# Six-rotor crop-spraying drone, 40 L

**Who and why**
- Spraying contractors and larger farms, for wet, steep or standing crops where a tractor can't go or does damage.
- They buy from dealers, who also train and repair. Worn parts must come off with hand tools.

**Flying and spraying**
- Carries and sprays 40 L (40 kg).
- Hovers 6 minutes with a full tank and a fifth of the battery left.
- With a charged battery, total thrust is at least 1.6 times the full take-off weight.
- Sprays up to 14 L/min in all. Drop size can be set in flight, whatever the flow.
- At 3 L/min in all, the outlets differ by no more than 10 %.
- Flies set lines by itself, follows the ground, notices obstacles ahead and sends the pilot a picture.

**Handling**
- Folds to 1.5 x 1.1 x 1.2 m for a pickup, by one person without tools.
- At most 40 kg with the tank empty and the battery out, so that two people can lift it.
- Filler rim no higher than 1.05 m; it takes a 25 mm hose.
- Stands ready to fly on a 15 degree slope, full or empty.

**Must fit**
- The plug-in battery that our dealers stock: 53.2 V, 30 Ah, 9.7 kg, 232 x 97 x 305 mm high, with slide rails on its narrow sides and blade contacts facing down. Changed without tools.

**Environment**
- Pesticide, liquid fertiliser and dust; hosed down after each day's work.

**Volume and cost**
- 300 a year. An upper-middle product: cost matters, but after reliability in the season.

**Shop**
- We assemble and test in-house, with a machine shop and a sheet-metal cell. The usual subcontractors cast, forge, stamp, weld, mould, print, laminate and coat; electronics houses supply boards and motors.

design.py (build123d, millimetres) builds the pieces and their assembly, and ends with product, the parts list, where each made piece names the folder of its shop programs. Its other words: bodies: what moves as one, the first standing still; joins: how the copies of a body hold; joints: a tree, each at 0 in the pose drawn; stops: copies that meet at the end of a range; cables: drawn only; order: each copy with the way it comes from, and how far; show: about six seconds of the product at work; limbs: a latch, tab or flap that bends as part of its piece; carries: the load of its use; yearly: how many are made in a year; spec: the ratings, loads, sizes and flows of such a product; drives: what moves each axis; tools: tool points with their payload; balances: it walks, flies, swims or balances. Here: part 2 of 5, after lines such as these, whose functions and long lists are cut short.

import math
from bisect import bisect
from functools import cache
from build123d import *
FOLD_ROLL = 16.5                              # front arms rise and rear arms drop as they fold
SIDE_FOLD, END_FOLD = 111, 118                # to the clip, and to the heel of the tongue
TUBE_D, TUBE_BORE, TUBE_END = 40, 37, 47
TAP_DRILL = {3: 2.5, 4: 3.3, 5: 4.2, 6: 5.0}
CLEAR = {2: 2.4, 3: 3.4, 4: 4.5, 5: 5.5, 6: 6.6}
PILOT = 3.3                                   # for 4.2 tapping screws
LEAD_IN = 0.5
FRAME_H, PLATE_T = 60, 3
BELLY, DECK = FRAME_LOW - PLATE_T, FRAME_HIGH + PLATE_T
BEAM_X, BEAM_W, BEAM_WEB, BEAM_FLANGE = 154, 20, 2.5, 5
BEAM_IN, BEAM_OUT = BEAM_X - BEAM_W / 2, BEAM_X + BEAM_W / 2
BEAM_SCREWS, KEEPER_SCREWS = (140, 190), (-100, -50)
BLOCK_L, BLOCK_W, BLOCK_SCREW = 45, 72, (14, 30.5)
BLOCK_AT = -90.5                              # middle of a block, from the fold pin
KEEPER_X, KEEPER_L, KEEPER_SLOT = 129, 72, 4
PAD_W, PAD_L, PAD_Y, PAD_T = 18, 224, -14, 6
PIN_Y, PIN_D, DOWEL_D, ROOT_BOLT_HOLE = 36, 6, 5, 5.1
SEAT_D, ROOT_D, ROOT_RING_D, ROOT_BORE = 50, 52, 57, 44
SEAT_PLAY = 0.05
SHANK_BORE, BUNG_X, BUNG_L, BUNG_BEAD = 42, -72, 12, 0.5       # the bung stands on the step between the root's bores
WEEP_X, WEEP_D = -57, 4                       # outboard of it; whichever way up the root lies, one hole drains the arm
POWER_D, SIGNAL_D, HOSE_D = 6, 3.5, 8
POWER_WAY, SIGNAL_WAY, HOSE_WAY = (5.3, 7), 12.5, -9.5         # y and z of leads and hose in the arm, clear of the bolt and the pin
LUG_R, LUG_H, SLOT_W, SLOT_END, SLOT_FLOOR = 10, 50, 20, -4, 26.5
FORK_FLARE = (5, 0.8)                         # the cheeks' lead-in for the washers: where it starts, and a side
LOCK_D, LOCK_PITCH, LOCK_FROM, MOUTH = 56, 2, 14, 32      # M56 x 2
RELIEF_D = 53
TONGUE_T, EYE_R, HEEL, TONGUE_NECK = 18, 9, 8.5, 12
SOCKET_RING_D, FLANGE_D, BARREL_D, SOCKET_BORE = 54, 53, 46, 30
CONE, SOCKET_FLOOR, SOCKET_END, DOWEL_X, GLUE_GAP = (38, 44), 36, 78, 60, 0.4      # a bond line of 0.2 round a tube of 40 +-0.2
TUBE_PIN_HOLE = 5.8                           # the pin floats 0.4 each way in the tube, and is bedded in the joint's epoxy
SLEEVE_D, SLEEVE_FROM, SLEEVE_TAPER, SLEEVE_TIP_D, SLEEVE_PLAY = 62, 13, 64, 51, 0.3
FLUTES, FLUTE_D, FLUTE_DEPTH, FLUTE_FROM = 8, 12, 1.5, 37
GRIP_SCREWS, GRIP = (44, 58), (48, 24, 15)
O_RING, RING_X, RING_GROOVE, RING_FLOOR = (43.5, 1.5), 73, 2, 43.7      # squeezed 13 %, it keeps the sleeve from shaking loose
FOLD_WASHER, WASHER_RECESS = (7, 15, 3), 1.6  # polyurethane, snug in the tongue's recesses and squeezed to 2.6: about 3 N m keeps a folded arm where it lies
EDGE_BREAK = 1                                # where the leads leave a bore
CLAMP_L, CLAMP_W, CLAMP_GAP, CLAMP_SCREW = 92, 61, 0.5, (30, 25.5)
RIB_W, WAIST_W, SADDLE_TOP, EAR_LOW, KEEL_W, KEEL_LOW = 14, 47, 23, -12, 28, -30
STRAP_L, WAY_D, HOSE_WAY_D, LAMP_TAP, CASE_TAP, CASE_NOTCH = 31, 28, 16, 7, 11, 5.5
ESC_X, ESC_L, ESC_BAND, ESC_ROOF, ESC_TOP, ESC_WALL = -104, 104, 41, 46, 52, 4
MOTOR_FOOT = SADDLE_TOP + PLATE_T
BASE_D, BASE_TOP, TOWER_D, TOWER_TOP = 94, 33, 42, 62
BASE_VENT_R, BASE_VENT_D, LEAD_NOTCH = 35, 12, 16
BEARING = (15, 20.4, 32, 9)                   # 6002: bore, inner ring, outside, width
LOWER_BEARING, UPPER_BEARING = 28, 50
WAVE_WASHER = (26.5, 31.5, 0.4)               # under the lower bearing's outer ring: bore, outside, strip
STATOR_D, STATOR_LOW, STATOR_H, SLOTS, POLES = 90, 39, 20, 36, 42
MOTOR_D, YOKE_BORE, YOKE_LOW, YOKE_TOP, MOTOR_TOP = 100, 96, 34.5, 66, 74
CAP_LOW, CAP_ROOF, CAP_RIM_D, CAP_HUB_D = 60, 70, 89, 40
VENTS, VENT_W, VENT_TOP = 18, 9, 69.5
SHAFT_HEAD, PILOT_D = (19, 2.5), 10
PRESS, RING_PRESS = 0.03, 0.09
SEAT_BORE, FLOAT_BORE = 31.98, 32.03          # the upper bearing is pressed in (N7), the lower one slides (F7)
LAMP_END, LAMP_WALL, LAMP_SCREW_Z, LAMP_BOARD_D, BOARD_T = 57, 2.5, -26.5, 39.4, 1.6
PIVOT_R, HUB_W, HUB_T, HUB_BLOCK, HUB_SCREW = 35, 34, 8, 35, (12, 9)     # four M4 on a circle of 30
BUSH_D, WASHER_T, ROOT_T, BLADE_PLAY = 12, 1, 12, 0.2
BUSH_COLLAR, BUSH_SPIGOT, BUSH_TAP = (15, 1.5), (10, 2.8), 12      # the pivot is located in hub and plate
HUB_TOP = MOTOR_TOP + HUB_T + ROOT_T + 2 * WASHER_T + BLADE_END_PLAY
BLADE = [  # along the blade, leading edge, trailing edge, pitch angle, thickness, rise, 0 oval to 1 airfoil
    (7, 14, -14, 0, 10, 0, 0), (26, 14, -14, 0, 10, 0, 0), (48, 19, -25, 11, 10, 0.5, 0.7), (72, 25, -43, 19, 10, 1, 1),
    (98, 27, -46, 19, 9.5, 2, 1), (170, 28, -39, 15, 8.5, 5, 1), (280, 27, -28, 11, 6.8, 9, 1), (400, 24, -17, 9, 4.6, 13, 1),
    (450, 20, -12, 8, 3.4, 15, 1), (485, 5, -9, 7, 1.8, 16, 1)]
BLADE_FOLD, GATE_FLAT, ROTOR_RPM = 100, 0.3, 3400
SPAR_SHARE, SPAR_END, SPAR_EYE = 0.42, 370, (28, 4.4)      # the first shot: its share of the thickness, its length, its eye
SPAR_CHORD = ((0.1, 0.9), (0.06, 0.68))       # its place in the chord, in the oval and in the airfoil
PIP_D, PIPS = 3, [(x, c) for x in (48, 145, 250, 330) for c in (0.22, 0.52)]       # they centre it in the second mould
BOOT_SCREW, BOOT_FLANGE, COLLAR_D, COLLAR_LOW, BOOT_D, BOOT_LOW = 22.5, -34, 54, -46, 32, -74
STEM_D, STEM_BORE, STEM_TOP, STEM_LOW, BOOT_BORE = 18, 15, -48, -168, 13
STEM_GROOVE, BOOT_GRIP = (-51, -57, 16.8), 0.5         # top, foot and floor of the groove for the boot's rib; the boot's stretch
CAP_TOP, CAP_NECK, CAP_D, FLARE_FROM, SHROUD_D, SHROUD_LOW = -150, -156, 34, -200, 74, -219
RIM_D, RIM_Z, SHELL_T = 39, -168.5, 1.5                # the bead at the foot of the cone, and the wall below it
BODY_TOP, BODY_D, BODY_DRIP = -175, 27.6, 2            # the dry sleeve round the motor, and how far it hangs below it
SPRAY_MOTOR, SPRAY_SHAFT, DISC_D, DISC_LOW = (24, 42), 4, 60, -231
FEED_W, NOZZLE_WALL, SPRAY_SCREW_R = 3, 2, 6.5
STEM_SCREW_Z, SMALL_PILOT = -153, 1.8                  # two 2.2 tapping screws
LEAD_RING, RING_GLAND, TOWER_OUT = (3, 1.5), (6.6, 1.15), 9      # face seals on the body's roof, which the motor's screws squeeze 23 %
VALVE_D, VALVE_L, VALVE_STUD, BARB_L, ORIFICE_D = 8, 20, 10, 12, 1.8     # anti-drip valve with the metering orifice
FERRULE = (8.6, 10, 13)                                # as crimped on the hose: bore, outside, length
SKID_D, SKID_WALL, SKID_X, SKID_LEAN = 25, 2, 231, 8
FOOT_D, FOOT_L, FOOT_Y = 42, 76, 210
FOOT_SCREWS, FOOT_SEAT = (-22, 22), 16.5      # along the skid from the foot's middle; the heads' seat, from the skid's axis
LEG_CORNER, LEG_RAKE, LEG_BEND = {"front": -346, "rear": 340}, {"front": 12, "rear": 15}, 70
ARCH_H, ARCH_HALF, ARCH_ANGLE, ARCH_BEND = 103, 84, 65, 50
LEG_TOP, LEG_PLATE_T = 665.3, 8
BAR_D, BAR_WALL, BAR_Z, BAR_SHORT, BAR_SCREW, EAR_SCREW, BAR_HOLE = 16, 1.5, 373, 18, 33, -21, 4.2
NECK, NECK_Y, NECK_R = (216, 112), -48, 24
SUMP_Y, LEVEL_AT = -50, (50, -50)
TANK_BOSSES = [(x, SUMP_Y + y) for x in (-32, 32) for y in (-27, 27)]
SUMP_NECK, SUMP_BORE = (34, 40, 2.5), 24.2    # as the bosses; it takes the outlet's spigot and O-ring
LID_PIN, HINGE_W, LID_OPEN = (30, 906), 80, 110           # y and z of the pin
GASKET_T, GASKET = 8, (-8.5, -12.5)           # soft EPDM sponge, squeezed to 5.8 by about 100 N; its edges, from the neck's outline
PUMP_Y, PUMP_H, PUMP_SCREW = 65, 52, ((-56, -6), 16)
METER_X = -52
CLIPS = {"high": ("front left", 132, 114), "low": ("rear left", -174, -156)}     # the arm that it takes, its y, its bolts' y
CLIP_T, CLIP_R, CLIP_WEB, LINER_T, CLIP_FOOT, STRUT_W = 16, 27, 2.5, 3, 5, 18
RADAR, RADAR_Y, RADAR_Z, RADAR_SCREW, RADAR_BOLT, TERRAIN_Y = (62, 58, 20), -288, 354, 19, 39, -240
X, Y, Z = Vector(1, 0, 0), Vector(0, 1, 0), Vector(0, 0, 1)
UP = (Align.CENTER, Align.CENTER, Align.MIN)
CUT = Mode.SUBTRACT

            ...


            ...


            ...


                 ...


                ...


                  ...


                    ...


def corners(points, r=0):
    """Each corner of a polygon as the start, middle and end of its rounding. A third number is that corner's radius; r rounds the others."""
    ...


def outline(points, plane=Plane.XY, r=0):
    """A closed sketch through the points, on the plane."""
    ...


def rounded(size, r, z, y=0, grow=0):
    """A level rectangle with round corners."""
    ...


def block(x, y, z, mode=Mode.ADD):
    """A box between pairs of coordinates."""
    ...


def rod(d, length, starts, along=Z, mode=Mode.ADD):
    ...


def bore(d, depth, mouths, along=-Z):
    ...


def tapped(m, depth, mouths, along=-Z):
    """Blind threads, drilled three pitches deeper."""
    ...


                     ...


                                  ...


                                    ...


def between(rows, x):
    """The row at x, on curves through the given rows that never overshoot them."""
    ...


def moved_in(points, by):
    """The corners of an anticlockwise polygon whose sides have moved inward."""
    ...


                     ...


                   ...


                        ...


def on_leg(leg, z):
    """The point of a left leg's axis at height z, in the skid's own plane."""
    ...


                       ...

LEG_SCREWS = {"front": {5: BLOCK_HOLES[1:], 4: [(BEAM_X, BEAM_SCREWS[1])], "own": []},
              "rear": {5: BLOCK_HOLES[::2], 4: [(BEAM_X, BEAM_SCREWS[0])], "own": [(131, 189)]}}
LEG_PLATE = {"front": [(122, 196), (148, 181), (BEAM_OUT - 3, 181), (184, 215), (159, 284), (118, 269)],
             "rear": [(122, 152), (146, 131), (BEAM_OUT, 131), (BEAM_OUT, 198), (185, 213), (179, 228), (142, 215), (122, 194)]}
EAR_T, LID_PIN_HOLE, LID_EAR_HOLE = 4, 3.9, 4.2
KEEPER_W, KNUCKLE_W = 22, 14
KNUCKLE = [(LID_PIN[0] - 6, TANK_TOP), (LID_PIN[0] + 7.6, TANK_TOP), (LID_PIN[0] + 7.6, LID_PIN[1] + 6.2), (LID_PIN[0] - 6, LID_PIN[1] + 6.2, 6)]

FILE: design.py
@cache
def make_lid_knuckle():
    """Its upper rear edge stops the open lid."""
    with BuildPart() as p:
        extrude(outline(KNUCKLE, Plane.YZ), KNUCKLE_W / 2, both=True)
        bore(LID_PIN_HOLE, KNUCKLE_W, [(-KNUCKLE_W / 2, *LID_PIN)], X)
    return p.part


@cache
def make_lid_gasket():
    with BuildPart() as p:
        extrude(rounded(NECK, NECK_R, 0, 0, GASKET[0]), GASKET_T)
        extrude(rounded(NECK, NECK_R, 0, 0, GASKET[1]), GASKET_T, mode=CUT)
    return p.part


@cache
def make_tank_pad():
    with BuildPart() as p:
        extrude(rounded((PAD_W, PAD_L), 3, 0), PAD_T)
    return p.part


@cache
def make_tank_keeper():
    """Reaches from under a beam into the tank's pocket; its slots set it against the pocket's floor."""
    with BuildPart() as p:
        middle = sum(KEEPER_SCREWS) / 2
        extrude(Pos((KEEPER_X + BEAM_OUT) / 2, 0) * rounded((BEAM_OUT - KEEPER_X, KEEPER_L), 4, 0, middle), PLATE_T)
        with BuildSketch():
            with Locations([(BEAM_X, y) for y in KEEPER_SCREWS]):
                SlotCenterToCenter(KEEPER_SLOT, CLEAR[4])
        extrude(amount=PLATE_T, mode=CUT)
    return p.part


PUMP_HOLES = [(x, SUMP_Y + s * PUMP_Y + y) for s in (-1, 1) for x in PUMP_SCREW[0] for y in (-PUMP_SCREW[1], PUMP_SCREW[1])]
METER_HOLES = [(METER_X + x, SUMP_Y) for x in (-10, 10)]
OUTLET_HOLES = both([(23, SUMP_Y)])
PUMP_PLATE, SENSOR_D = (140, 176), 12


@cache
def make_pump_plate():
    with BuildPart() as p:
        extrude(rounded(PUMP_PLATE, 12, 0, SUMP_Y), PLATE_T)
        bore(SUMP_BORE + 0.3, PLATE_T, [(0, SUMP_Y, PLATE_T)])
        bore(SENSOR_D + 0.5, PLATE_T, [(*LEVEL_AT, PLATE_T)])
        bore(CLEAR[4], PLATE_T, at_z(PUMP_HOLES + METER_HOLES + OUTLET_HOLES + TANK_BOSSES, PLATE_T))
    return p.part


# ================================================================ fold joint
ROOT_IN, ROOT_SHOULDER = BLOCK_AT - BLOCK_L / 2, BLOCK_AT + BLOCK_L / 2
ROOT_SHANK = [(ROOT_IN, SEAT_D / 2 - 1), (ROOT_IN + 1, (SEAT_D - SEAT_PLAY) / 2), (ROOT_SHOULDER, (SEAT_D - SEAT_PLAY) / 2), (ROOT_SHOULDER, ROOT_D / 2), (-LUG_R, ROOT_D / 2)]
ROOT_THREAD = [(LUG_R, RELIEF_D / 2), (LOCK_FROM, RELIEF_D / 2), (LOCK_FROM, LOCK_D / 2), (MOUTH - 1.5, LOCK_D / 2), (MOUTH, LOCK_D / 2 - 1.5)]
ROOT_INSIDE = [(ROOT_IN, ROOT_BORE / 2 + EDGE_BREAK), (ROOT_IN + 2 * EDGE_BREAK, SHANK_BORE / 2), (BUNG_X, SHANK_BORE / 2), (BUNG_X, ROOT_BORE / 2), (MOUTH - EDGE_BREAK, ROOT_BORE / 2), (MOUTH, ROOT_BORE / 2 + EDGE_BREAK)]
ROOT_BOLTS = [(bolt_station(side), -side * FOLD_ROLL) for side in (-1, 0, 1)]       # station and roll of the cross holes


def tongue_slot(): return outline([(SLOT_END, -SLOT_W / 2, 4), (2 * MOUTH, -SLOT_W / 2), (2 * MOUTH, SLOT_W / 2), (SLOT_END, SLOT_W / 2, 4)], Plane.XZ)


def fork_gap():
    (start, flare), half = FORK_FLARE, SLOT_W / 2
    cheek = [(-2 * LUG_R, half), (start, half), (LUG_R, half + flare), (2 * MOUTH, half + flare)]
    return outline(cheek + [(x, -z) for x, z in cheek[::-1]], Plane.XZ.offset(-SLOT_FLOOR))


@cache
def make_fold_root():
    """From an extruded ring with a lug: turned at both ends, then slotted for the tongue."""
    with BuildPart() as p:
        spin_x([(ROOT_IN, 0), *ROOT_SHANK, (-LUG_R, ROOT_RING_D / 2), (LUG_R, ROOT_RING_D / 2), *ROOT_THREAD, (MOUTH, 0)])
        with BuildSketch():
            with Locations((0, PIN_Y)):
                Circle(LUG_R)
                Rectangle(2 * LUG_R, PIN_Y, align=(Align.CENTER, Align.MAX))
        extrude(amount=LUG_H / 2, both=True)
        spin_x([(ROOT_IN, 0), *ROOT_INSIDE, (MOUTH, 0)], CUT)
        extrude(fork_gap(), -PIN_Y, mode=CUT)
        extrude(tongue_slot(), -PIN_Y, mode=CUT)
        bore(PIN_D + 0.1, LUG_H, [(0, PIN_Y, LUG_H / 2)])
        for x, roll in ROOT_BOLTS:
            across = Vector(0, *polar(1, roll))
            bore(ROOT_BOLT_HOLE, 2 * SEAT_D, [X * x - across * SEAT_D], across)
        bore(WEEP_D, 2 * ROOT_D, [(WEEP_X, 0, ROOT_D)])
    return p.part


BUNG_WAYS = {POWER_D: both([POWER_WAY]), SIGNAL_D: [(0, SIGNAL_WAY)], HOSE_D: [(0, HOSE_WAY)]}


@cache
def make_root_bung():
    """Shuts the bay off from the arm. Its bead is squeezed in the root's bore, and closes it on the leads and the hose."""
    # A knife slit runs from each hole to the rim, so that it wraps round a finished harness
    r, bead = ROOT_BORE / 2 - 0.2, ROOT_BORE / 2 + BUNG_BEAD
    with BuildPart() as p:
        spin([(0, 0), (r - 0.1, 0), (r, 2), (bead, BUNG_L / 2 - 1.5), (bead, BUNG_L / 2 + 1.5), (r, BUNG_L - 2), (r - 0.1, BUNG_L), (0, BUNG_L)])
        for d, centres in BUNG_WAYS.items():
            bore(d, BUNG_L, at_z(centres, BUNG_L))
    return p.part


def about_pin(u, v, angle):
    x, y = polar(u, angle)
    return (x - v * sin(angle), PIN_Y + y + v * cos(angle))


HEEL_FACE = [about_pin(PIN_Y - SLOT_FLOOR, v, 270 - END_FOLD) for v in (-HEEL, 3.2)]      # lies on the slot's floor at the end of the fold
TONGUE = [(TONGUE_NECK, 0), (TONGUE_NECK, PIN_Y - 5), (8, PIN_Y + 10, 6), HEEL_FACE[0], (*HEEL_FACE[1], EYE_R - 1), (*about_pin(EYE_R, 3.8, 196), EYE_R - 1), (8, 20.5, 5.5), (8, 0)]
SOCKET_OUTSIDE = [(TONGUE_NECK, FLANGE_D / 2), (CONE[0], FLANGE_D / 2), (CONE[1], BARREL_D / 2), (SOCKET_END - LEAD_IN, BARREL_D / 2), (SOCKET_END, BARREL_D / 2 - LEAD_IN)]
SOCKET_INSIDE = [(SOCKET_END, (TUBE_D + GLUE_GAP) / 2 + LEAD_IN), (SOCKET_END - LEAD_IN, (TUBE_D + GLUE_GAP) / 2), (SOCKET_FLOOR, (TUBE_D + GLUE_GAP) / 2),
                 (SOCKET_FLOOR, SOCKET_BORE / 2 + 2 * EDGE_BREAK), (SOCKET_FLOOR - 2 * EDGE_BREAK, SOCKET_BORE / 2)]


@cache
def make_tube_socket():
    """The moving half of the fold. Its tongue lies under the root's thread, so the sleeve closes over both."""
    with BuildPart() as p:
        spin_x([(TONGUE_NECK, SOCKET_BORE / 2), *SOCKET_OUTSIDE, *SOCKET_INSIDE])
        spin_x([(RING_X + s * RING_GROOVE / 2, d / 2) for s, d in ((-1, RING_FLOOR), (1, RING_FLOOR), (1, FLANGE_D), (-1, FLANGE_D))], CUT)
        for y, z in (((-40, 0), (-40, 40)), ((0, 40), (TONGUE_T / 2, 40)), ((0, 40), (-40, -TONGUE_T / 2))):
            block((0, MOUTH), y, z, CUT)
        extrude(outline(TONGUE), TONGUE_T / 2, both=True)
        bore(SOCKET_BORE, MOUTH, [(0, 0, 0)], X)
        bore(PIN_D + 0.1, TONGUE_T, [(0, PIN_Y, TONGUE_T / 2)])
        for s in (-1, 1):
            bore(FOLD_WASHER[1], WASHER_RECESS, [(0, PIN_Y, s * TONGUE_T / 2)], Z * -s)
        bore(DOWEL_D - 0.02, 2 * BARREL_D, [(DOWEL_X, -BARREL_D, 0)], Y)
    return p.part


SLEEVE_OUTSIDE = [(SLEEVE_FROM, SLEEVE_D / 2 - 1), (SLEEVE_FROM + 1, SLEEVE_D / 2), (SLEEVE_TAPER, SLEEVE_D / 2), (SOCKET_END, SLEEVE_TIP_D / 2)]
SLEEVE_RELIEF = (MOUTH - 1, MOUTH + 4, LOCK_D + 0.6)
CONE_SHIFT = SLEEVE_PLAY / 2 * (CONE[1] - CONE[0]) / ((FLANGE_D - BARREL_D) / 2)
SLEEVE_INSIDE = [(SLEEVE_RELIEF[1], (FLANGE_D + SLEEVE_PLAY) / 2), (CONE[0] - CONE_SHIFT, (FLANGE_D + SLEEVE_PLAY) / 2), (CONE[1] - CONE_SHIFT, (BARREL_D + SLEEVE_PLAY) / 2), (SOCKET_END, (BARREL_D + SLEEVE_PLAY) / 2)]
FLUTE_CENTRES = [polar(SLEEVE_D / 2 + FLUTE_D / 2 - FLUTE_DEPTH, 360 * (k + 0.5) / FLUTES) for k in range(FLUTES)]


def sleeve(grip):
    """Screws onto the root, M56 x 2, and draws the socket against it by the cone."""
    start, end, relief = SLEEVE_RELIEF
    with BuildPart() as p:
        spin_x([*SLEEVE_OUTSIDE, *SLEEVE_INSIDE[::-1], (end, relief / 2), (start, relief / 2), (start, LOCK_D / 2), (SLEEVE_FROM, LOCK_D / 2)])
        bore(FLUTE_D, SOCKET_END, [(FLUTE_FROM, y, z) for y, z in FLUTE_CENTRES], X)
        if grip:
            bore(4, SLEEVE_D / 2, [(x, 0, -SLEEVE_D / 2) for x in GRIP_SCREWS], Z)
    return p.part


def make_lock_sleeve(): return sleeve(False)
def make_end_sleeve(): return sleeve(True)


GRIP_X, GRIP_LOW = sum(GRIP_SCREWS) / 2 - 8, -SLEEVE_D / 2 - GRIP[2]


@cache
def make_sleeve_grip():
    """A thumb lever under the sleeves of the nose and tail arms."""
    with BuildPart() as p:
        extrude(Pos(GRIP_X, 0) * rounded(GRIP[:2], 6, -SLEEVE_D / 2 + 3), -GRIP[2] - 3, taper=3)
        extrude(Pos(GRIP_X, 0) * rounded(GRIP[:2], 6, GRIP_LOW, 0, -3.2), GRIP[2] - 2.5, taper=3, mode=CUT)
        bore(SLEEVE_D, SOCKET_END, [(0, 0, 0)], X)
        bore(CLEAR[4], GRIP[2], [(x, 0, -SLEEVE_D / 2 + 1) for x in GRIP_SCREWS])
    return p.part


@cache
def make_arm_tube(reach, roll):
    """Carbon tube, bought cut and drilled."""
    with BuildPart() as p:
        spin_x([(SOCKET_FLOOR - reach, TUBE_BORE / 2), (SOCKET_FLOOR - reach, TUBE_D / 2), (TUBE_END, TUBE_D / 2), (TUBE_END, TUBE_BORE / 2)])
        across = Vector(0, *polar(1, roll))
        bore(TUBE_PIN_HOLE, 2 * TUBE_D, [X * (DOWEL_X - reach) - across * TUBE_D], across)
        bore(WAY_D, TUBE_D, [(ESC_X, 0, 0)], Z)
        bore(HOSE_WAY_D, TUBE_D, [(0, 0, 0)])
        bore(4.1, TUBE_D, [(ESC_X - CLAMP_SCREW[0], 0, 0)])
    return p.part


# ================================================================ motor mount
SADDLE_SECTION = mirrored([(CLAMP_W / 2, CLAMP_GAP), (CLAMP_W / 2, SADDLE_TOP, 1)])
CLAMP_SECTION = mirrored([(KEEL_W / 2, KEEL_LOW, 3), (KEEL_W / 2 + 2, -19, 3), (21, EAR_LOW), (CLAMP_W / 2, EAR_LOW, 1), (CLAMP_W / 2, -CLAMP_GAP)])
CLAMP_HOLES = four(*CLAMP_SCREW)


def waists():
    """What is milled from a clamp's flanks to leave its screw columns."""
    near, far, deep = CLAMP_SCREW[0] - RIB_W / 2, CLAMP_SCREW[0] + RIB_W / 2, WAIST_W / 2
    return [[(a, s * deep, 4.5), (b, s * deep, 4.5), (b, s * CLAMP_W), (a, s * CLAMP_W)] for a, b in ((-CLAMP_L, -far), (-near, near), (far, CLAMP_L)) for s in (-1, 1)]


@cache
def make_motor_saddle():
    """Upper half of the tube clamp; a second one lies under the speed controller."""
    with BuildPart() as p:
        extrude(outline(SADDLE_SECTION, Plane.YZ), CLAMP_L / 2, both=True)
        bore(TUBE_D, CLAMP_L, [(-CLAMP_L / 2, 0, 0)], X)
        extrude([outline(w) for w in waists()], SADDLE_TOP, mode=CUT)
        bore(CLEAR[4], SADDLE_TOP, at_z(CLAMP_HOLES, SADDLE_TOP))
        bore(WAY_D, SADDLE_TOP, [(0, 0, SADDLE_TOP)])
    return p.part


@cache
def make_motor_clamp():
    with BuildPart() as p:
        extrude(outline(CLAMP_SECTION, Plane.YZ), CLAMP_L / 2, both=True)
        bore(TUBE_D, CLAMP_L, [(-CLAMP_L / 2, 0, 0)], X)
        extrude([outline(w) for w in waists()], KEEL_LOW, mode=CUT)
        bore(CLEAR[4], -KEEL_LOW, at_z(CLAMP_HOLES, 0))
        bore(HOSE_WAY_D, -KEEL_LOW, [(0, 0, 0)])
        bore(3, -KEEL_LOW, at_z(both([(BOOT_SCREW, 0)]), 0))
        tapped(3, LAMP_TAP, [(CLAMP_L / 2, 0, LAMP_SCREW_Z)], -X)
    return p.part


@cache
def make_tube_strap():
    """A short length of the clamp's profile. The screw in its keel enters the tube and keeps the drive upright."""
    with BuildPart() as p:
        extrude(outline(CLAMP_SECTION, Plane.YZ), STRAP_L / 2, both=True)
        bore(TUBE_D, STRAP_L, [(-STRAP_L / 2, 0, 0)], X)
        bore(CLEAR[4], -KEEL_LOW, [(0, s * CLAMP_SCREW[1], 0) for s in (-1, 1)])
        bore(4, -KEEL_LOW, [(0, 0, 0)])
    return p.part


BASE_VENTS = [polar(BASE_VENT_R, a) for a in (0, 90, 270)]


@cache
def make_motor_plate():
    """Carries motor and controller, and the wave washer under the lower bearing."""
    with BuildPart() as p:
        with BuildSketch():
            Circle(BASE_D / 2)
            with Locations(((ESC_X - ESC_L / 2) / 2, 0)):
                RectangleRounded(ESC_L / 2 - ESC_X, CLAMP_W, 3)
        extrude(amount=PLATE_T)
        bore(WAVE_WASHER[0] - 0.5, PLATE_T, [(0, 0, PLATE_T)])
        bore(WAY_D, PLATE_T, [(ESC_X, 0, PLATE_T)])
        bore(BASE_VENT_D, PLATE_T, at_z(BASE_VENTS[1:], PLATE_T))
        bore(CLEAR[4], PLATE_T, [(x + middle, y, PLATE_T) for x, y in CLAMP_HOLES for middle in (0, ESC_X)])
    return p.part


def case_section():
    """Finned all over above the band that takes the screws."""
    half, core = CLAMP_W / 2, ESC_ROOF + 3
    flank = [(half, MOTOR_FOOT), (half, ESC_BAND), (half - 2.5, ESC_BAND), (half - 2.5, ESC_BAND + 3), (half, ESC_BAND + 3), (half, ESC_BAND + 5), (half - 2.5, ESC_BAND + 5), (half - 2.5, ESC_TOP)]
    fins = [q for y in range(26, 3, -6) for q in ((y, ESC_TOP), (y, core), (y - 4, core), (y - 4, ESC_TOP))]
    return mirrored(flank + fins)


def case_pocket():
    x, y, near, far, boss = ESC_L / 2 - ESC_WALL, CLAMP_W / 2 - 5.5, CLAMP_SCREW[0] - 5, CLAMP_SCREW[0] + 5, CLAMP_SCREW[1] - 4.5
    flank = [(x, y, 4.5), (far + 4, y, 4.5), (far, boss, 3), (near, boss, 3), (near - 4, y, 4.5)]
    return mirrored([(a, -b, r) for a, b, r in flank[::-1]] + flank)


PHASE_Z, PHASE_GAP = MOTOR_FOOT + 2.6, 4.6


@cache
def make_controller_case():
    with BuildPart() as p:
        extrude(outline(case_section(), Plane.YZ), ESC_L / 2, both=True)
        extrude(outline(case_pocket(), Plane.XY.offset(MOTOR_FOOT)), ESC_ROOF - MOTOR_FOOT, mode=CUT)
        block((0, ESC_L), (-LEAD_NOTCH / 2, LEAD_NOTCH / 2), (MOTOR_FOOT, MOTOR_FOOT + CASE_NOTCH), CUT)
        tapped(4, CASE_TAP, at_z(CLAMP_HOLES, MOTOR_FOOT), Z)
    return p.part


LAMP_BORE = TUBE_D + 0.2


@cache
def make_lamp_cap():
    """Along z from its mouth; the lug points to +x. The lamp board is sealed in on its shoulder."""
    long, seat, r = LAMP_END - CLAMP_L / 2, TUBE_END - CLAMP_L / 2 + BOARD_T, LAMP_BORE / 2
    with BuildPart() as p:
        spin([(r + 0.2, 0), (r + 0.2 + LAMP_WALL, 0), (r + LAMP_WALL - 0.4, long, 6), (0, long), (0, long - LAMP_WALL), (r - 1.4, long - LAMP_WALL, 3), (r - 1.2, seat), (r, seat)])
        extrude(outline([(r + 1, -6), (-LAMP_SCREW_Z + 8, -5, 4), (-LAMP_SCREW_Z + 8, 5, 4), (r + 1, 6)]), LAMP_WALL)
        bore(CLEAR[3], LAMP_WALL, [(-LAMP_SCREW_Z, 0, 0)], Z)
    return p.part


LAMP_LEADS = [(-1.5, 0), (1.5, 0)]


@cache
def make_lamp_board():
    with BuildPart() as p:
        Cylinder(LAMP_BOARD_D / 2, BOARD_T, align=UP)
    return p.part


# ================================================================ motor
BASE_OUTSIDE = [(BASE_D / 2 - LEAD_IN, MOTOR_FOOT), (BASE_D / 2, MOTOR_FOOT + LEAD_IN), (BASE_D / 2, BASE_TOP), (TOWER_D / 2 + 2, BASE_TOP), (TOWER_D / 2 + 2, STATOR_LOW),
                ((TOWER_D - SEAT_PLAY) / 2, STATOR_LOW), ((TOWER_D - SEAT_PLAY) / 2, TOWER_TOP - 1), (TOWER_D / 2 - 0.6, TOWER_TOP)]
BASE_INSIDE = [(BEARING[2] / 2 - 2, TOWER_TOP), (BEARING[2] / 2 - 2, UPPER_BEARING + BEARING[3]), (SEAT_BORE / 2, UPPER_BEARING + BEARING[3]),
               (SEAT_BORE / 2, UPPER_BEARING), (FLOAT_BORE / 2, UPPER_BEARING - 1), (FLOAT_BORE / 2, MOTOR_FOOT + LEAD_IN), (BEARING[2] / 2 + LEAD_IN, MOTOR_FOOT)]
NOTCH_X = -BASE_VENT_R


@cache
def make_motor_base():
    """Both bearings go in from below. The lip above the upper one takes the thrust; the lower one floats on its wave washer."""
    with BuildPart() as p:
        spin(BASE_OUTSIDE + BASE_INSIDE)
        bore(4, BASE_TOP - MOTOR_FOOT, at_z(CLAMP_HOLES, BASE_TOP))
        bore(BASE_VENT_D, BASE_TOP - MOTOR_FOOT, at_z(BASE_VENTS, BASE_TOP))
        bore(LEAD_NOTCH, BASE_TOP - MOTOR_FOOT, [(NOTCH_X, 0, BASE_TOP)])
        block((-BASE_D, NOTCH_X), (-LEAD_NOTCH / 2, LEAD_NOTCH / 2), (MOTOR_FOOT, BASE_TOP), CUT)
    return p.part


COIL_IN, COIL_OUT, COIL_W = 31, 43.5, 5.4
TOOTH_W, TOOTH_TIP = 3.2, (1, 5.6)            # the tip's depth and width
AIR_GAP, MAGNET_W = 0.4, 6


@cache
def make_stator_core():
    with BuildPart() as p:
        with BuildSketch(Plane.XY.offset(STATOR_LOW)):
            Circle(COIL_IN)
            with PolarLocations(STATOR_D / 2, SLOTS):
                Rectangle(2 * (STATOR_D / 2 - COIL_IN + 1), TOOTH_W)
                Rectangle(2 * TOOTH_TIP[0], TOOTH_TIP[1])
            Circle(STATOR_D / 2, mode=Mode.INTERSECT)
            Circle(TOWER_D / 2, mode=CUT)
        extrude(amount=STATOR_H)
    return p.part


@cache
def make_stator_winding():
    """A coil on each tooth, the star ring under them and the block where the three phases leave."""
    with BuildPart() as p:
        with BuildSketch(Plane.YZ.offset(COIL_IN + 0.5)) as coil:
            with Locations((0, STATOR_LOW + STATOR_H / 2)):
                Rectangle(COIL_W, STATOR_H + 6)
                Rectangle(TOOTH_W, STATOR_H, mode=CUT)
        extrude([Rot(0, 0, 360 * k / SLOTS) * coil.sketch.face() for k in range(SLOTS)], COIL_OUT - COIL_IN - 1)
        spin([(COIL_IN + 1, STATOR_LOW - 4.5), (COIL_OUT - 3, STATOR_LOW - 4.5), (COIL_OUT - 3, STATOR_LOW - 2.5), (COIL_IN + 1, STATOR_LOW - 2.5)])
        block((NOTCH_X - 4, NOTCH_X + 1), (-7.2, 7.2), (MOTOR_FOOT + 0.4, STATOR_LOW - 4))
    return p.part


@cache
def make_magnet_ring():
    with BuildPart() as p:
        spin([(YOKE_BORE / 2, YOKE_LOW), (MOTOR_D / 2, YOKE_LOW), (MOTOR_D / 2, YOKE_TOP), (YOKE_BORE / 2, YOKE_TOP)])
        with BuildSketch(Plane.XY.offset(STATOR_LOW - 0.5)):
            with PolarLocations(STATOR_D / 2 + AIR_GAP, POLES):
                Rectangle(3, MAGNET_W, align=(Align.MIN, Align.CENTER))
        extrude(amount=STATOR_H + 1)
    return p.part


CAP_NOSE = UPPER_BEARING + BEARING[3]         # the cap's hub stands on the upper bearing's inner ring
CAP_HUB_LOW = TOWER_TOP + 1
CAP_UNDER = [(BEARING[0] / 2, CAP_NOSE), (BEARING[1] / 2 - 0.2, CAP_NOSE), (BEARING[1] / 2 - 0.2, CAP_LOW), (YOKE_BORE / 2 - LEAD_IN, CAP_LOW), ((YOKE_BORE + RING_PRESS) / 2, CAP_LOW + LEAD_IN),
             ((YOKE_BORE + RING_PRESS) / 2, YOKE_TOP), (MOTOR_D / 2, YOKE_TOP)]

CAP_UPPER = [(MOTOR_D / 2, MOTOR_TOP - 3), (MOTOR_D / 2 - 6, MOTOR_TOP), (SHAFT_HEAD[0] / 2 + 0.2, MOTOR_TOP), (SHAFT_HEAD[0] / 2 + 0.2, MOTOR_TOP - SHAFT_HEAD[1]), (BEARING[0] / 2, MOTOR_TOP - SHAFT_HEAD[1])]


@cache
def make_rotor_cap():
    """Top of the bell. The slots in its rim throw the cooling air out."""
    with BuildPart() as p:
        spin(CAP_UNDER + CAP_UPPER)
        spin([(BEARING[1] / 2 - 0.2, CAP_NOSE), (CAP_RIM_D / 2, CAP_NOSE), (CAP_RIM_D / 2, CAP_ROOF), (CAP_HUB_D / 2, CAP_ROOF), (CAP_HUB_D / 2, CAP_HUB_LOW), (BEARING[1] / 2 - 0.2, CAP_HUB_LOW)], CUT)
        with BuildSketch(Plane.XY.offset(CAP_NOSE)):
            with PolarLocations(YOKE_BORE / 2, VENTS):
                Rectangle(12, VENT_W)
        extrude(amount=VENT_TOP - CAP_NOSE, mode=CUT)
        bore(4, MOTOR_TOP - CAP_NOSE, at_z(four(*HUB_SCREW), MOTOR_TOP))
    return p.part


SHAFT_LOW, SHAFT_TAP = LOWER_BEARING + 0.3, 11
SHAFT = [(BEARING[0] / 2 - LEAD_IN, SHAFT_LOW), (BEARING[0] / 2, SHAFT_LOW + LEAD_IN), (BEARING[0] / 2, CAP_NOSE + 1), ((BEARING[0] + PRESS) / 2, CAP_NOSE + 1.5), ((BEARING[0] + PRESS) / 2, MOTOR_TOP - SHAFT_HEAD[1]),
         (SHAFT_HEAD[0] / 2, MOTOR_TOP - SHAFT_HEAD[1]), (SHAFT_HEAD[0] / 2, MOTOR_TOP - 0.2), (PILOT_D / 2 - 0.03, MOTOR_TOP - 0.2), (PILOT_D / 2 - 0.03, MOTOR_TOP + 3.5), (PILOT_D / 2 - LEAD_IN, MOTOR_TOP + 4)]


@cache
def make_motor_shaft():
    """Pressed into the cap; its pilot centres the propeller."""
    with BuildPart() as p:
        spin([(0, SHAFT_LOW), *SHAFT, (0, SHAFT[-1][1])])
        tapped(5, SHAFT_TAP, [(0, 0, SHAFT_LOW)], Z)
    return p.part


def ring(bore_d, outside, high):
    with BuildPart() as p:
        Cylinder(outside / 2, high, align=UP)
        bore(bore_d, high, [(0, 0, high)])
    return p.part


SPACER = (BEARING[0] + 0.1, 19, UPPER_BEARING - LOWER_BEARING - BEARING[3])
END_WASHER = (CLEAR[5], 20, 4, 11.4)          # bore, outside, thickness, countersink
def make_bearing_spacer(): return ring(*SPACER)


@cache
def make_shaft_washer():
    hole, outside, thick, sink = END_WASHER
    with BuildPart() as p:
        spin([(sink / 2, 0), (outside / 2, 0), (outside / 2, thick), (hole / 2, thick), (hole / 2, (sink - hole) / 2)])
    return p.part


# ================================================================ propeller
PIVOTS = both([(PIVOT_R, 0)])


def hub_plan():
    with BuildSketch() as sk:
        SlotCenterToCenter(2 * PIVOT_R, HUB_W)
    return sk.sketch


@cache
def make_propeller_hub():
    """The corners of its middle block stop the folded blades."""
    with BuildPart() as p:
        extrude(hub_plan(), HUB_T)
        Box(HUB_BLOCK, HUB_W, HUB_TOP - MOTOR_TOP, align=UP)
        bore(PILOT_D, HUB_TOP - MOTOR_TOP, [(0, 0, 0)], Z)
        bore(CLEAR[4], HUB_TOP - MOTOR_TOP, at_z(four(*HUB_SCREW), 0), Z)
        bore(BUSH_D, HUB_T, at_z(PIVOTS, 0), Z)
        bore(BUSH_COLLAR[0] + 1, BUSH_COLLAR[1], at_z(PIVOTS, 0), Z)
    return p.part


@cache
def make_hub_plate():
    with BuildPart() as p:
        extrude(hub_plan(), PLATE_T)
        bore(CLEAR[4], PLATE_T, at_z(four(*HUB_SCREW), 0), Z)
        bore(BUSH_SPIGOT[0], PLATE_T, at_z(PIVOTS, 0), Z)
    return p.part


BUSH_SHOULDER = HUB_TOP - MOTOR_TOP
BUSH_TOP = BUSH_SHOULDER + BUSH_SPIGOT[1]
BUSH = [(d / 2, z) for d, z in (      # from its top: the plate's spigot, the blade's journal, the press seat in the hub, the collar
    (BUSH_SPIGOT[0] - 0.7, BUSH_TOP), (BUSH_SPIGOT[0] - PRESS, BUSH_TOP - 0.3), (BUSH_SPIGOT[0] - PRESS, BUSH_SHOULDER), (BUSH_D - SEAT_PLAY, BUSH_SHOULDER), (BUSH_D - SEAT_PLAY, HUB_T),
    (BUSH_D + PRESS, HUB_T - LEAD_IN), (BUSH_D + PRESS, BUSH_COLLAR[1]), BUSH_COLLAR, (BUSH_COLLAR[0], 0.1))]


@cache
def make_blade_bush():
    """The blade's pivot. It takes the pull in double shear; the screw only draws the plate onto its shoulder."""
    with BuildPart() as p:
        spin([(0, BUSH_TOP), *BUSH, (0, BUSH[-1][1])])
        tapped(6, BUSH_TAP, [(0, 0, BUSH_TOP)])
    return p.part


BLADE_STATIONS = [7, 16, 26, 37, 48, 60, 72, 85, 100, 120, 145, 175, 210, 250, 290, 330, 370, 405, 432, 453, 470, 485]


def blade_stations(spar): return [x for x in BLADE_STATIONS if x <= SPAR_END or not spar]


def blade_faces(x, hand, spar=False):
    """Upper and lower face of the section at x, each a curve from the leading to the trailing edge."""
    _, lead, trail, pitch, thick, rise, foil = between(BLADE, x)
    start, end = [a + (b - a) * foil for a, b in zip(*SPAR_CHORD)] if spar else (0, 1)
    curves = []
    for s in (1, -1):
        points = []
        for k in range(11):
            u = (1 - cos(18 * k)) / 2
            oval = 2 * math.sqrt(u * (1 - u))
            half = thick / 2 * (SPAR_SHARE * math.sqrt(oval) * (1 + foil * (0.3 - 0.7 * u)) if spar else oval * (1 + foil * (0.42 - 1.4 * u + 0.3 * u * u) / 0.95))
            c = start + (end - start) * u
            y = lead + (trail - lead) * c
            points.append(Vector(x, hand * y, rise + y * tan(pitch) + foil * 0.1 * (lead - trail) * c * (1 - c) + s * half))
        curves.append(Edge.make_spline(points, parameters=list(range(11))))
    return curves


@cache
def blade_wing(hand, spar=False):
    with BuildPart() as p:
        loft([Face(Wire(blade_faces(x, hand, spar))) for x in blade_stations(spar)])
    return p.part


def blade_root(spar=False):
    wide, thick = SPAR_EYE if spar else (HUB_W, ROOT_T)
    with BuildPart() as p:
        spin([(0, -thick / 2), (wide / 2 - 0.2, -thick / 2), (wide / 2, 0), (wide / 2 - 0.2, thick / 2), (0, thick / 2)])
        split(bisect_by=Plane.YZ.offset(GATE_FLAT - wide / 2))
    return p.part


def pip_rods(hand):
    with BuildPart() as p:
        rod(PIP_D, 60, [(x, hand * (lead + (trail - lead) * c), -30) for x, c in PIPS for _, lead, trail, *_ in [between(BLADE, x)]])
    return p.part


@cache
def spar_pips(hand):
    with BuildPart() as p:
        add(pip_rods(hand))
        add(blade_wing(hand), mode=Mode.INTERSECT)
    return p.part


def blade_spar(hand):
    """The blade is moulded in two shots of one nylon, so that its thick root has no voids. This is the first."""
    with BuildPart() as p:
        add([blade_wing(hand, True), blade_root(True), spar_pips(hand)])
        bore(BUSH_D + BLADE_PLAY, ROOT_T, [(0, 0, ROOT_T / 2)])
    return p.part


def blade(hand):
    """Thickest near the leading edge, so that it stays clear of flutter. Blades are paired by weight to 0.2 g."""
    with BuildPart() as p:
        add([blade_wing(hand), blade_root()])
        add([blade_wing(hand, True), blade_root(True), pip_rods(hand)], mode=CUT)
        bore(BUSH_D + BLADE_PLAY, ROOT_T, [(0, 0, ROOT_T / 2)])
    return p.part


def make_blade_ccw(): return blade(1)
def make_blade_cw(): return blade(-1)
def make_spar_ccw(): return blade_spar(1)
def make_spar_cw(): return blade_spar(-1)


# ================================================================ nozzle
BOOT_TOP, BOOT_RIM, COLLAR_SEAT = 1.5 - TUBE_BORE / 2, 19, KEEL_LOW - 3.4        # the flange is squeezed from 4 to 3.4
BOOT_SOCKET = [((d - BOOT_GRIP) / 2, z) for d, z in ((STEM_D, BOOT_LOW), (STEM_D, STEM_GROOVE[1]), (STEM_GROOVE[2], STEM_GROOVE[1] + 1.5), (STEM_GROOVE[2], STEM_GROOVE[0] - 0.5), (STEM_D, STEM_GROOVE[0]), (STEM_D, STEM_TOP))]
BOOT = [(BOOT_BORE / 2, BOOT_TOP), (HOSE_WAY_D / 2, BOOT_TOP), (HOSE_WAY_D / 2, KEEL_LOW), (BOOT_RIM, KEEL_LOW), (BOOT_RIM, BOOT_FLANGE), (BOOT_D / 2, BOOT_FLANGE), (BOOT_D / 2 - 1, BOOT_LOW + 10),
        (19.5, BOOT_LOW + 5, 1.5), (19.5, BOOT_LOW, 1.5), *BOOT_SOCKET, (BOOT_BORE / 2, STEM_TOP)]
COLLAR = [(BOOT_RIM + 0.4, KEEL_LOW), (BOOT_RIM + 0.4, COLLAR_SEAT), (BOOT_D / 2 + 0.2, COLLAR_SEAT), (BOOT_D / 2 + 0.2, COLLAR_LOW), (COLLAR_D / 2 - 1, COLLAR_LOW), (COLLAR_D / 2, COLLAR_LOW + 1), (COLLAR_D / 2, KEEL_LOW)]


@cache
def make_stem_boot():
    """Rubber root of the stem: it gives way when the nozzle strikes something, and its spigot lines the hose's way out of the tube."""
    with BuildPart() as p:
        spin(BOOT)
    return p.part


@cache
def make_boot_collar():
    with BuildPart() as p:
        spin(COLLAR)
        bore(CLEAR[3], KEEL_LOW - COLLAR_LOW, at_z(both([(BOOT_SCREW, 0)]), KEEL_LOW))
    return p.part


def either_side(r, z): return [((0, s * r, z), Y * -s) for s in (-1, 1)]        # mouth and direction of two radial holes


@cache
def make_nozzle_stem():
    high, low, floor = STEM_GROOVE
    with BuildPart() as p:
        spin([(STEM_BORE / 2, STEM_LOW), (STEM_D / 2, STEM_LOW), (STEM_D / 2, low), (floor / 2, low), (floor / 2, high), (STEM_D / 2, high),
              (STEM_D / 2, STEM_TOP - LEAD_IN), (STEM_D / 2 - LEAD_IN, STEM_TOP), (STEM_BORE / 2, STEM_TOP)])
        bore(SMALL_PILOT, 2 * STEM_D, [(0, -STEM_D, STEM_SCREW_Z)], Y)
    return p.part


HOSE_X, SPRAY_LEAD_D, SPRAY_LEAD_X, BOOT_LEAD_X = -2, 3, 5.2, 4.7
NECK_OUT, CAP_FLOOR, CHAMBER_R = STEM_D / 2 + 2.6, STEM_LOW - NOZZLE_WALL, CAP_D / 2 - SHELL_T
CAP_BEAD = [(CAP_D / 2 + 0.4, RIM_Z + 2.2), (RIM_D / 2, RIM_Z + 0.8), (RIM_D / 2, RIM_Z - 0.8), (CAP_D / 2, RIM_Z - 1.6)]
NOZZLE_CAP = [(0, STEM_LOW), (STEM_D / 2 + 0.05, STEM_LOW), (STEM_D / 2 + 0.22, CAP_TOP), (NECK_OUT - 0.05, CAP_TOP), (NECK_OUT + 0.05, CAP_NECK), *CAP_BEAD,
              (CAP_D / 2 + 0.3, FLARE_FROM, 5), (SHROUD_D / 2 - 0.3, SHROUD_LOW + 7, 4), (SHROUD_D / 2, SHROUD_LOW), (SHROUD_D / 2 - 2, SHROUD_LOW), (SHROUD_D / 2 - 2.3, SHROUD_LOW + 5.8, 2),
              (CHAMBER_R + 0.3, FLARE_FROM - 1.2, 7), (CHAMBER_R - 0.08, RIM_Z + 2), (STEM_D / 2 + 3, CAP_NECK - 4.5), (STEM_D / 2 + 1.9, CAP_NECK - 4.5), (STEM_D / 2 + 1.8, CAP_FLOOR), (0, CAP_FLOOR)]
SPRAY_TOP = BODY_TOP - NOZZLE_WALL
SPRAY_LOW = SPRAY_TOP - SPRAY_MOTOR[1]
BODY_LOW, ROOF_R = SPRAY_LOW - BODY_DRIP, CHAMBER_R - 0.12
BODY_DRAFT = (SPRAY_TOP - BODY_LOW) * tan(0.5)
NOZZLE_BODY = [(0, BODY_TOP), (ROOF_R - LEAD_IN, BODY_TOP), (ROOF_R, BODY_TOP - LEAD_IN), (ROOF_R, SPRAY_TOP), (BODY_D / 2, SPRAY_TOP), (BODY_D / 2 - BODY_DRAFT, BODY_LOW),
               (SPRAY_MOTOR[0] / 2 + 0.1 + BODY_DRAFT, BODY_LOW), (SPRAY_MOTOR[0] / 2 + 0.1, SPRAY_TOP), (0, SPRAY_TOP)]
FEEDS, SPRAY_SCREWS = range(45, 360, 90), [(0, s * SPRAY_SCREW_R) for s in (-1, 1)]
ROOF_HOLES = {CLEAR[2]: SPRAY_SCREWS, SPRAY_LEAD_D: [(SPRAY_LEAD_X, 0)]}
TOWERS, HEAD_SEAT = sum(ROOF_HOLES.values(), []), CAP_FLOOR
DISC_HUB = DISC_LOW + 7.5
DISC = [(0, DISC_LOW), (DISC_D / 2 - 10, DISC_LOW, 8), (DISC_D / 2, DISC_LOW + 7), (DISC_D / 2, DISC_LOW + 8.5), (DISC_D / 2 - 1.2, DISC_LOW + 8.5), (DISC_D / 2 - 10.6, DISC_LOW + 2, 6), (4.8, DISC_LOW + 2), (4.5, DISC_HUB), (0, DISC_HUB)]
SHAFT_FLAT, DISC_VANES = 1.5, 12


VALVE_SEAT, DISC_TAP, SPRAY_TAP = CAP_FLOOR + VALVE_STUD, 5, 6
BARB_TOP = VALVE_SEAT + VALVE_L + BARB_L


def cap_ways():
    with BuildPart() as p:
        with Locations((HOSE_X, 0, BODY_TOP)):
            Cone(TAP_DRILL[5] / 2, TAP_DRILL[5] / 2 - VALVE_STUD * tan(1), VALVE_SEAT - BODY_TOP, align=UP)
        rod(SPRAY_LEAD_D, STEM_LOW - BODY_TOP, [(SPRAY_LEAD_X, 0, BODY_TOP)])
        rod(CLEAR[2], HEAD_SEAT - BODY_TOP, at_z(SPRAY_SCREWS, BODY_TOP))
    return p.part


@cache
def cap_moulding():
    with BuildPart() as p:
        spin(NOZZLE_CAP)
        with Locations((HOSE_X, 0, STEM_LOW)):
            Cone(VALVE_D / 2 + 0.2, VALVE_D / 2 + 0.05, VALVE_SEAT - STEM_LOW, align=UP)
        with Locations(at_z(TOWERS, BODY_TOP)):
            Cone(TOWER_OUT / 2, TOWER_OUT / 2 + 0.1, CAP_FLOOR - BODY_TOP, align=UP)
        bore(*RING_GLAND, at_z(TOWERS, BODY_TOP), Z)
        bore(4.2, STEM_LOW - HEAD_SEAT, at_z(SPRAY_SCREWS, STEM_LOW))
        add(cap_ways(), mode=CUT)
    return p.part


@cache
def make_nozzle_cap():
    """The whole outer shell, so that its chamber has no seam to the outside. The motor's lead and screws cross the chamber dry, each in a tower with an O-ring."""
    with BuildPart() as p:
        add(cap_moulding())
        bore(5, VALVE_SEAT - BODY_TOP, [(HOSE_X, 0, VALVE_SEAT)])
        for mouth, along in either_side(NECK_OUT + 0.5, STEM_SCREW_Z):
            bore(CLEAR[2], 3.5, [mouth], along)
    return p.part


def feed_notches(): return [Rot(0, 0, a) * Pos(BODY_D / 2 + FEED_W + 0.1, 0) * rounded((2 * FEED_W, FEED_W), 0.5, BODY_TOP) for a in FEEDS]


@cache
def make_nozzle_body():
    """The motor hangs dry in it. The liquid passes four notches in the roof's rim, runs down its outside, and drips from its edge onto the disc."""
    with BuildPart() as p:
        spin(NOZZLE_BODY)
        extrude(feed_notches(), -NOZZLE_WALL, mode=CUT)
        for d, centres in ROOF_HOLES.items():
            bore(d, NOZZLE_WALL, at_z(centres, BODY_TOP))
    return p.part


@cache
def make_metering_valve():
    """Origin on its seat. At 0.5 L/min the orifice takes 12 kPa, twelve times the head between a high and a low nozzle."""
    barb = [q for z in (2, 7) for q in ((2.9, VALVE_L + z), (3.4, VALVE_L + z), (2.9, VALVE_L + z + 4))]
    with BuildPart() as p:
        spin([(1.5, -VALVE_STUD), (2.5, -VALVE_STUD), (2.5, 0), (VALVE_D / 2, 0), (VALVE_D / 2, VALVE_L), (2.9, VALVE_L), *barb, (2.7, VALVE_L + BARB_L), (2, VALVE_L + BARB_L),
              (2, 3), (ORIFICE_D / 2, 2), (ORIFICE_D / 2, 1), (1.5, 0)])
    return p.part


@cache
def make_hose_ferrule():
    """Origin on the valve's shoulder, which its lip rests on."""
    inside, outside, long = FERRULE
    with BuildPart() as p:
        spin([(2.9, 0), (outside / 2 - LEAD_IN, 0), (outside / 2, LEAD_IN), (outside / 2, long), (inside / 2, long), (inside / 2, LEAD_IN), (2.9, LEAD_IN)])
    return p.part


def flatted(d):
    with BuildSketch() as sk:
        Circle(d / 2)
        with Locations((SHAFT_FLAT, 0)):
            Rectangle(d, d, align=(Align.MIN, Align.CENTER), mode=CUT)
    return sk.sketch


@cache
def make_spray_disc():
    with BuildPart() as p:
        spin(DISC)
        vane = outline([(10, DISC_LOW + 1), (DISC_D / 2 - 11, DISC_LOW + 1), (DISC_D / 2 - 3, DISC_LOW + 6.3), (10, DISC_LOW + 4)], Plane.XZ)
        extrude([Rot(0, 0, 360 * k / DISC_VANES) * vane for k in range(DISC_VANES)], 0.6, both=True)
        extrude(Pos(0, 0, DISC_LOW + 2) * flatted(SPRAY_SHAFT - 0.08), DISC_HUB - DISC_LOW, mode=CUT)
        bore(CLEAR[2], 2, [(0, 0, DISC_LOW)], Z)
    return p.part


@cache
def make_spray_motor():
    with BuildPart() as p:
        rod(SPRAY_MOTOR[0], SPRAY_MOTOR[1], [(0, 0, SPRAY_LOW)])
        bore(SPRAY_SHAFT + 0.06, SPRAY_MOTOR[1] - 4, [(0, 0, SPRAY_LOW)], Z)
        bore(2, SPRAY_TAP, at_z(SPRAY_SCREWS, SPRAY_TOP))
    return p.part


@cache
def make_spray_shaft():
    with BuildPart() as p:
        rod(SPRAY_SHAFT, SPRAY_LOW + SPRAY_MOTOR[1] - 4 - DISC_HUB - 1, [(0, 0, DISC_HUB + 1)])
        extrude(Pos(0, 0, DISC_LOW + 2) * flatted(SPRAY_SHAFT), DISC_HUB - DISC_LOW - 1)
        bore(2, DISC_TAP, [(0, 0, DISC_LOW + 2)], Z)
    return p.part


# ================================================================ landing gear
def skid_corners():
    """The skid's centre line in its own plane, from the top of the front leg; a third number is a bend's radius."""
    run = ARCH_H / tan(ARCH_ANGLE)
    arch = [(-ARCH_HALF - run, 0, ARCH_BEND), (-ARCH_HALF, ARCH_H, ARCH_BEND), (ARCH_HALF, ARCH_H, ARCH_BEND), (ARCH_HALF + run, 0, ARCH_BEND)]
    return [on_leg("front", LEG_TOP), (LEG_CORNER["front"], 0, LEG_BEND), *arch, (LEG_CORNER["rear"], 0, LEG_BEND), on_leg("rear", LEG_TOP)]


@cache
def make_skid():
    turns = corners(skid_corners())
    with BuildPart() as p:
        with BuildLine() as path:
            for a, b in zip(turns, turns[1:]):
                Line(a[-1], b[0])
                if b[1:]:
                    ThreePointArc(*b)
        with BuildSketch(Plane(turns[0][0], z_dir=turns[1][0] - turns[0][0])):
            Circle(SKID_D / 2)
            Circle(SKID_D / 2 - SKID_WALL, mode=CUT)
        sweep(path=path.wire())
        bore(PILOT, 2 * SKID_D, [(e * FOOT_Y + x, 0, SKID_D) for e in (-1, 1) for x in FOOT_SCREWS])
    return p.part


def leg_way(leg): return (leg_point(leg, LEG_TOP) - leg_point(leg, 0)).normalized()


def leg_hole(leg):
    """Centre, length and direction of the oval that the slanting leg needs in its plate."""
    centre, d = leg_point(leg, BELLY - LEG_PLATE_T / 2), leg_way(leg)
    lean = Vector(d.X, d.Y * math.copysign(1, centre.Y))
    return (centre.X, abs(centre.Y)), SKID_D / d.Z + LEG_PLATE_T * lean.length / d.Z + 0.1, math.degrees(math.atan2(lean.Y, lean.X))


def leg_plate(leg):
    """Welded on the leg's end; turned over, it serves the other side."""
    centre, long, angle = leg_hole(leg)
    with BuildPart() as p:
        with BuildSketch():
            add(outline(LEG_PLATE[leg], r=5))
            with Locations(centre):
                SlotOverall(long, SKID_D + 0.1, rotation=angle, mode=CUT)
        extrude(amount=LEG_PLATE_T)
        for m in (4, 5):
            bore(CLEAR[m], LEG_PLATE_T, at_z(LEG_SCREWS[leg][m] + LEG_SCREWS[leg]["own"] * (m == 4), LEG_PLATE_T))
        if leg == "rear":
            bore(9, LEG_PLATE_T, [(BEAM_X, BEAM_SCREWS[1], LEG_PLATE_T)])
    return p.part


def make_front_leg_plate(): return leg_plate("front")
def make_rear_leg_plate(): return leg_plate("rear")


@cache
def make_foot_half():
    """Two are screwed to the skid from its sides, so that the heads stay clear of the ground."""
    r, half = FOOT_D / 2, FOOT_L / 2
    bands = [q for z in (-22, 22) for q in ((r, z - 3), (r - 1, z - 2), (r - 1, z + 2), (r, z + 3))]
    with BuildPart() as p:
        spin([(SKID_D / 2, -half), (r - 3, -half), (r, 4 - half), *bands, (r, half - 4), (r - 3, half), (SKID_D / 2, half)])
        split(bisect_by=Plane.XZ, keep=Keep.BOTTOM)
        mouths = [(0, r + 1, z) for z in FOOT_SCREWS]
        bore(10, r + 1 - FOOT_SEAT, mouths, -Y)
        bore(CLEAR[4], r, mouths, -Y)
    return p.part


def bar_length(): return 2 * (leg_point("front", BAR_Z).X - BAR_SHORT)


def bar_holes(front):
    """Place and direction of each: square to the legs at the ends, upright for the radars."""
    up = leg_way("front" if front else "rear")
    ends = [(s * (leg_point("front", BAR_Z).X - BAR_SCREW), Vector(0, up.Z, -up.Y).normalized()) for s in (-1, 1)]
    return ends + [(s * RADAR_BOLT, -Z) for s in (-1, 1) if front]


def crossbar(front):
    with BuildPart() as p:
        spin_x([(s * bar_length() / 2, r) for s, r in ((-1, BAR_D / 2 - BAR_WALL), (-1, BAR_D / 2), (1, BAR_D / 2), (1, BAR_D / 2 - BAR_WALL))])
        for x, across in bar_holes(front):
            bore(BAR_HOLE, 2 * BAR_D, [X * x - across * BAR_D], across)
    return p.part


def make_front_crossbar(): return crossbar(True)
def make_rear_crossbar(): return crossbar(False)


BAR_TILT = math.degrees(math.asin(-(leg_way("front").X + leg_way("rear").X) / 2))
CLAMP_WALL, BAND_W, BAR_BOSS, BOLT_SEAT, EAR_H = 3.5, 22, 44, 11.5, 4.5
def clamp_leg(hand): return Vector(sin(BAR_TILT), hand * cos(BAR_TILT), 0)


def clamp_envelope(hand):
    """The crossbar lies along x, the leg leans across it by the skid's lean."""
    r, band = SKID_D / 2 + CLAMP_WALL, Plane((0, 0, 0), x_dir=Z, z_dir=clamp_leg(hand))
    with BuildPart() as p:
        revolve(band * outline([(0, -BAND_W / 2), (r, 0.6 - BAND_W / 2), (r, BAND_W / 2 - 0.6), (0, BAND_W / 2)], Plane.XZ), Axis((0, 0, 0), clamp_leg(hand)))
        spin_x([(8, 0), (8, BAR_D / 2 + 2.8), (BAR_BOSS - 1, BAR_D / 2 + 2.8), (BAR_BOSS, 0)])
        extrude(outline([(EAR_SCREW - 6, -7, 5), (-12, -8), (-12, 8), (EAR_SCREW - 6, 7, 5)]), EAR_H, taper=2)
        with Locations((BAR_SCREW, 0, 0)):
            Cone(5.2, 4.8, BOLT_SEAT, align=UP)
    return p.part


def clamp_bores(hand):
    with BuildPart() as p:
        rod(SKID_D + 0.1, 60, [clamp_leg(hand) * -30], clamp_leg(hand))
        rod(BAR_D, BAR_BOSS, [(0, 0, 0)], X)
    return p.part


def bar_clamp(hand):
    """Half of a clamp, open toward -z."""
    with BuildPart() as p:
        add(clamp_envelope(hand))
        block((-60, 60), (-40, 40), (-40, CLAMP_GAP), CUT)
        add(clamp_bores(hand), mode=CUT)
        bore(CLEAR[4], 20, [(BAR_SCREW, 0, 20), (EAR_SCREW, 0, 20)])
    return p.part


def make_bar_clamp_a(): return bar_clamp(1)
def make_bar_clamp_b(): return bar_clamp(-1)


# ================================================================ arm clips
def clip_frame(kind):
    """Where the folded tube crosses the clip: z along the tube, x toward the mouth."""
    arm, y, _ = CLIPS[kind]
    hinge = fold_frame(arm) * Pos(0, PIN_Y, 0)
    folded = hinge * Rot(0, 0, SIDE_FOLD) * Pos(0, -PIN_Y, 0)
    along = way(folded, X)
    centre = folded.position + along * ((y - folded.position.Y) / along.Y)
    return Plane(centre, x_dir=-way(folded, Y), z_dir=along)


def jaws(outside, inside, mouth):
    """A C that opens toward +x, with a lead-in."""
    with BuildSketch() as sk:
        Circle(outside)
        Circle(inside, mode=CUT)
        add(outline([(0, -mouth / 2), (11, -mouth / 2), (31, -mouth / 2 - 9), (31, mouth / 2 + 9), (11, mouth / 2), (0, mouth / 2)]), mode=CUT)
    return sk.sketch


LINER_MOUTH = TUBE_D - 2


@cache
def make_clip_liner():
    """Its rubber lips close behind the tube."""
    with BuildPart() as p:
        extrude(jaws(TUBE_D / 2 + LINER_T, TUBE_D / 2, LINER_MOUTH), CLIP_T / 2 + 1, both=True)
    return p.part


CLAW = [(0, 22), (11, 22), (17, 24.5, 0.6), (8, CLIP_R, 12), (-11.2, CLIP_R, 24), (-CLIP_R, 11.2, 24)]      # one jaw


def anticlockwise(points): return points if sum(a[0] * b[1] - a[1] * b[0] for a, b in zip(points, points[1:] + points[:1])) > 0 else points[::-1]
def strut_plane(kind): return Plane.XZ.offset(-CLIPS[kind][1])
def to_clip(kind): return clip_frame(kind).location.inverse()
def layers(kind, points, steps): return [Pos(0, 0, t) * to_clip(kind) * outline(moved_in(points, inset), strut_plane(kind)) for t, inset in steps]


def clip_seat():
    with BuildPart() as p:
        spin([(0, -CLIP_T), (TUBE_D / 2 + LINER_T + 0.3, -CLIP_T), (TUBE_D / 2 + LINER_T - 0.06, CLIP_T), (0, CLIP_T)])
    return p.part
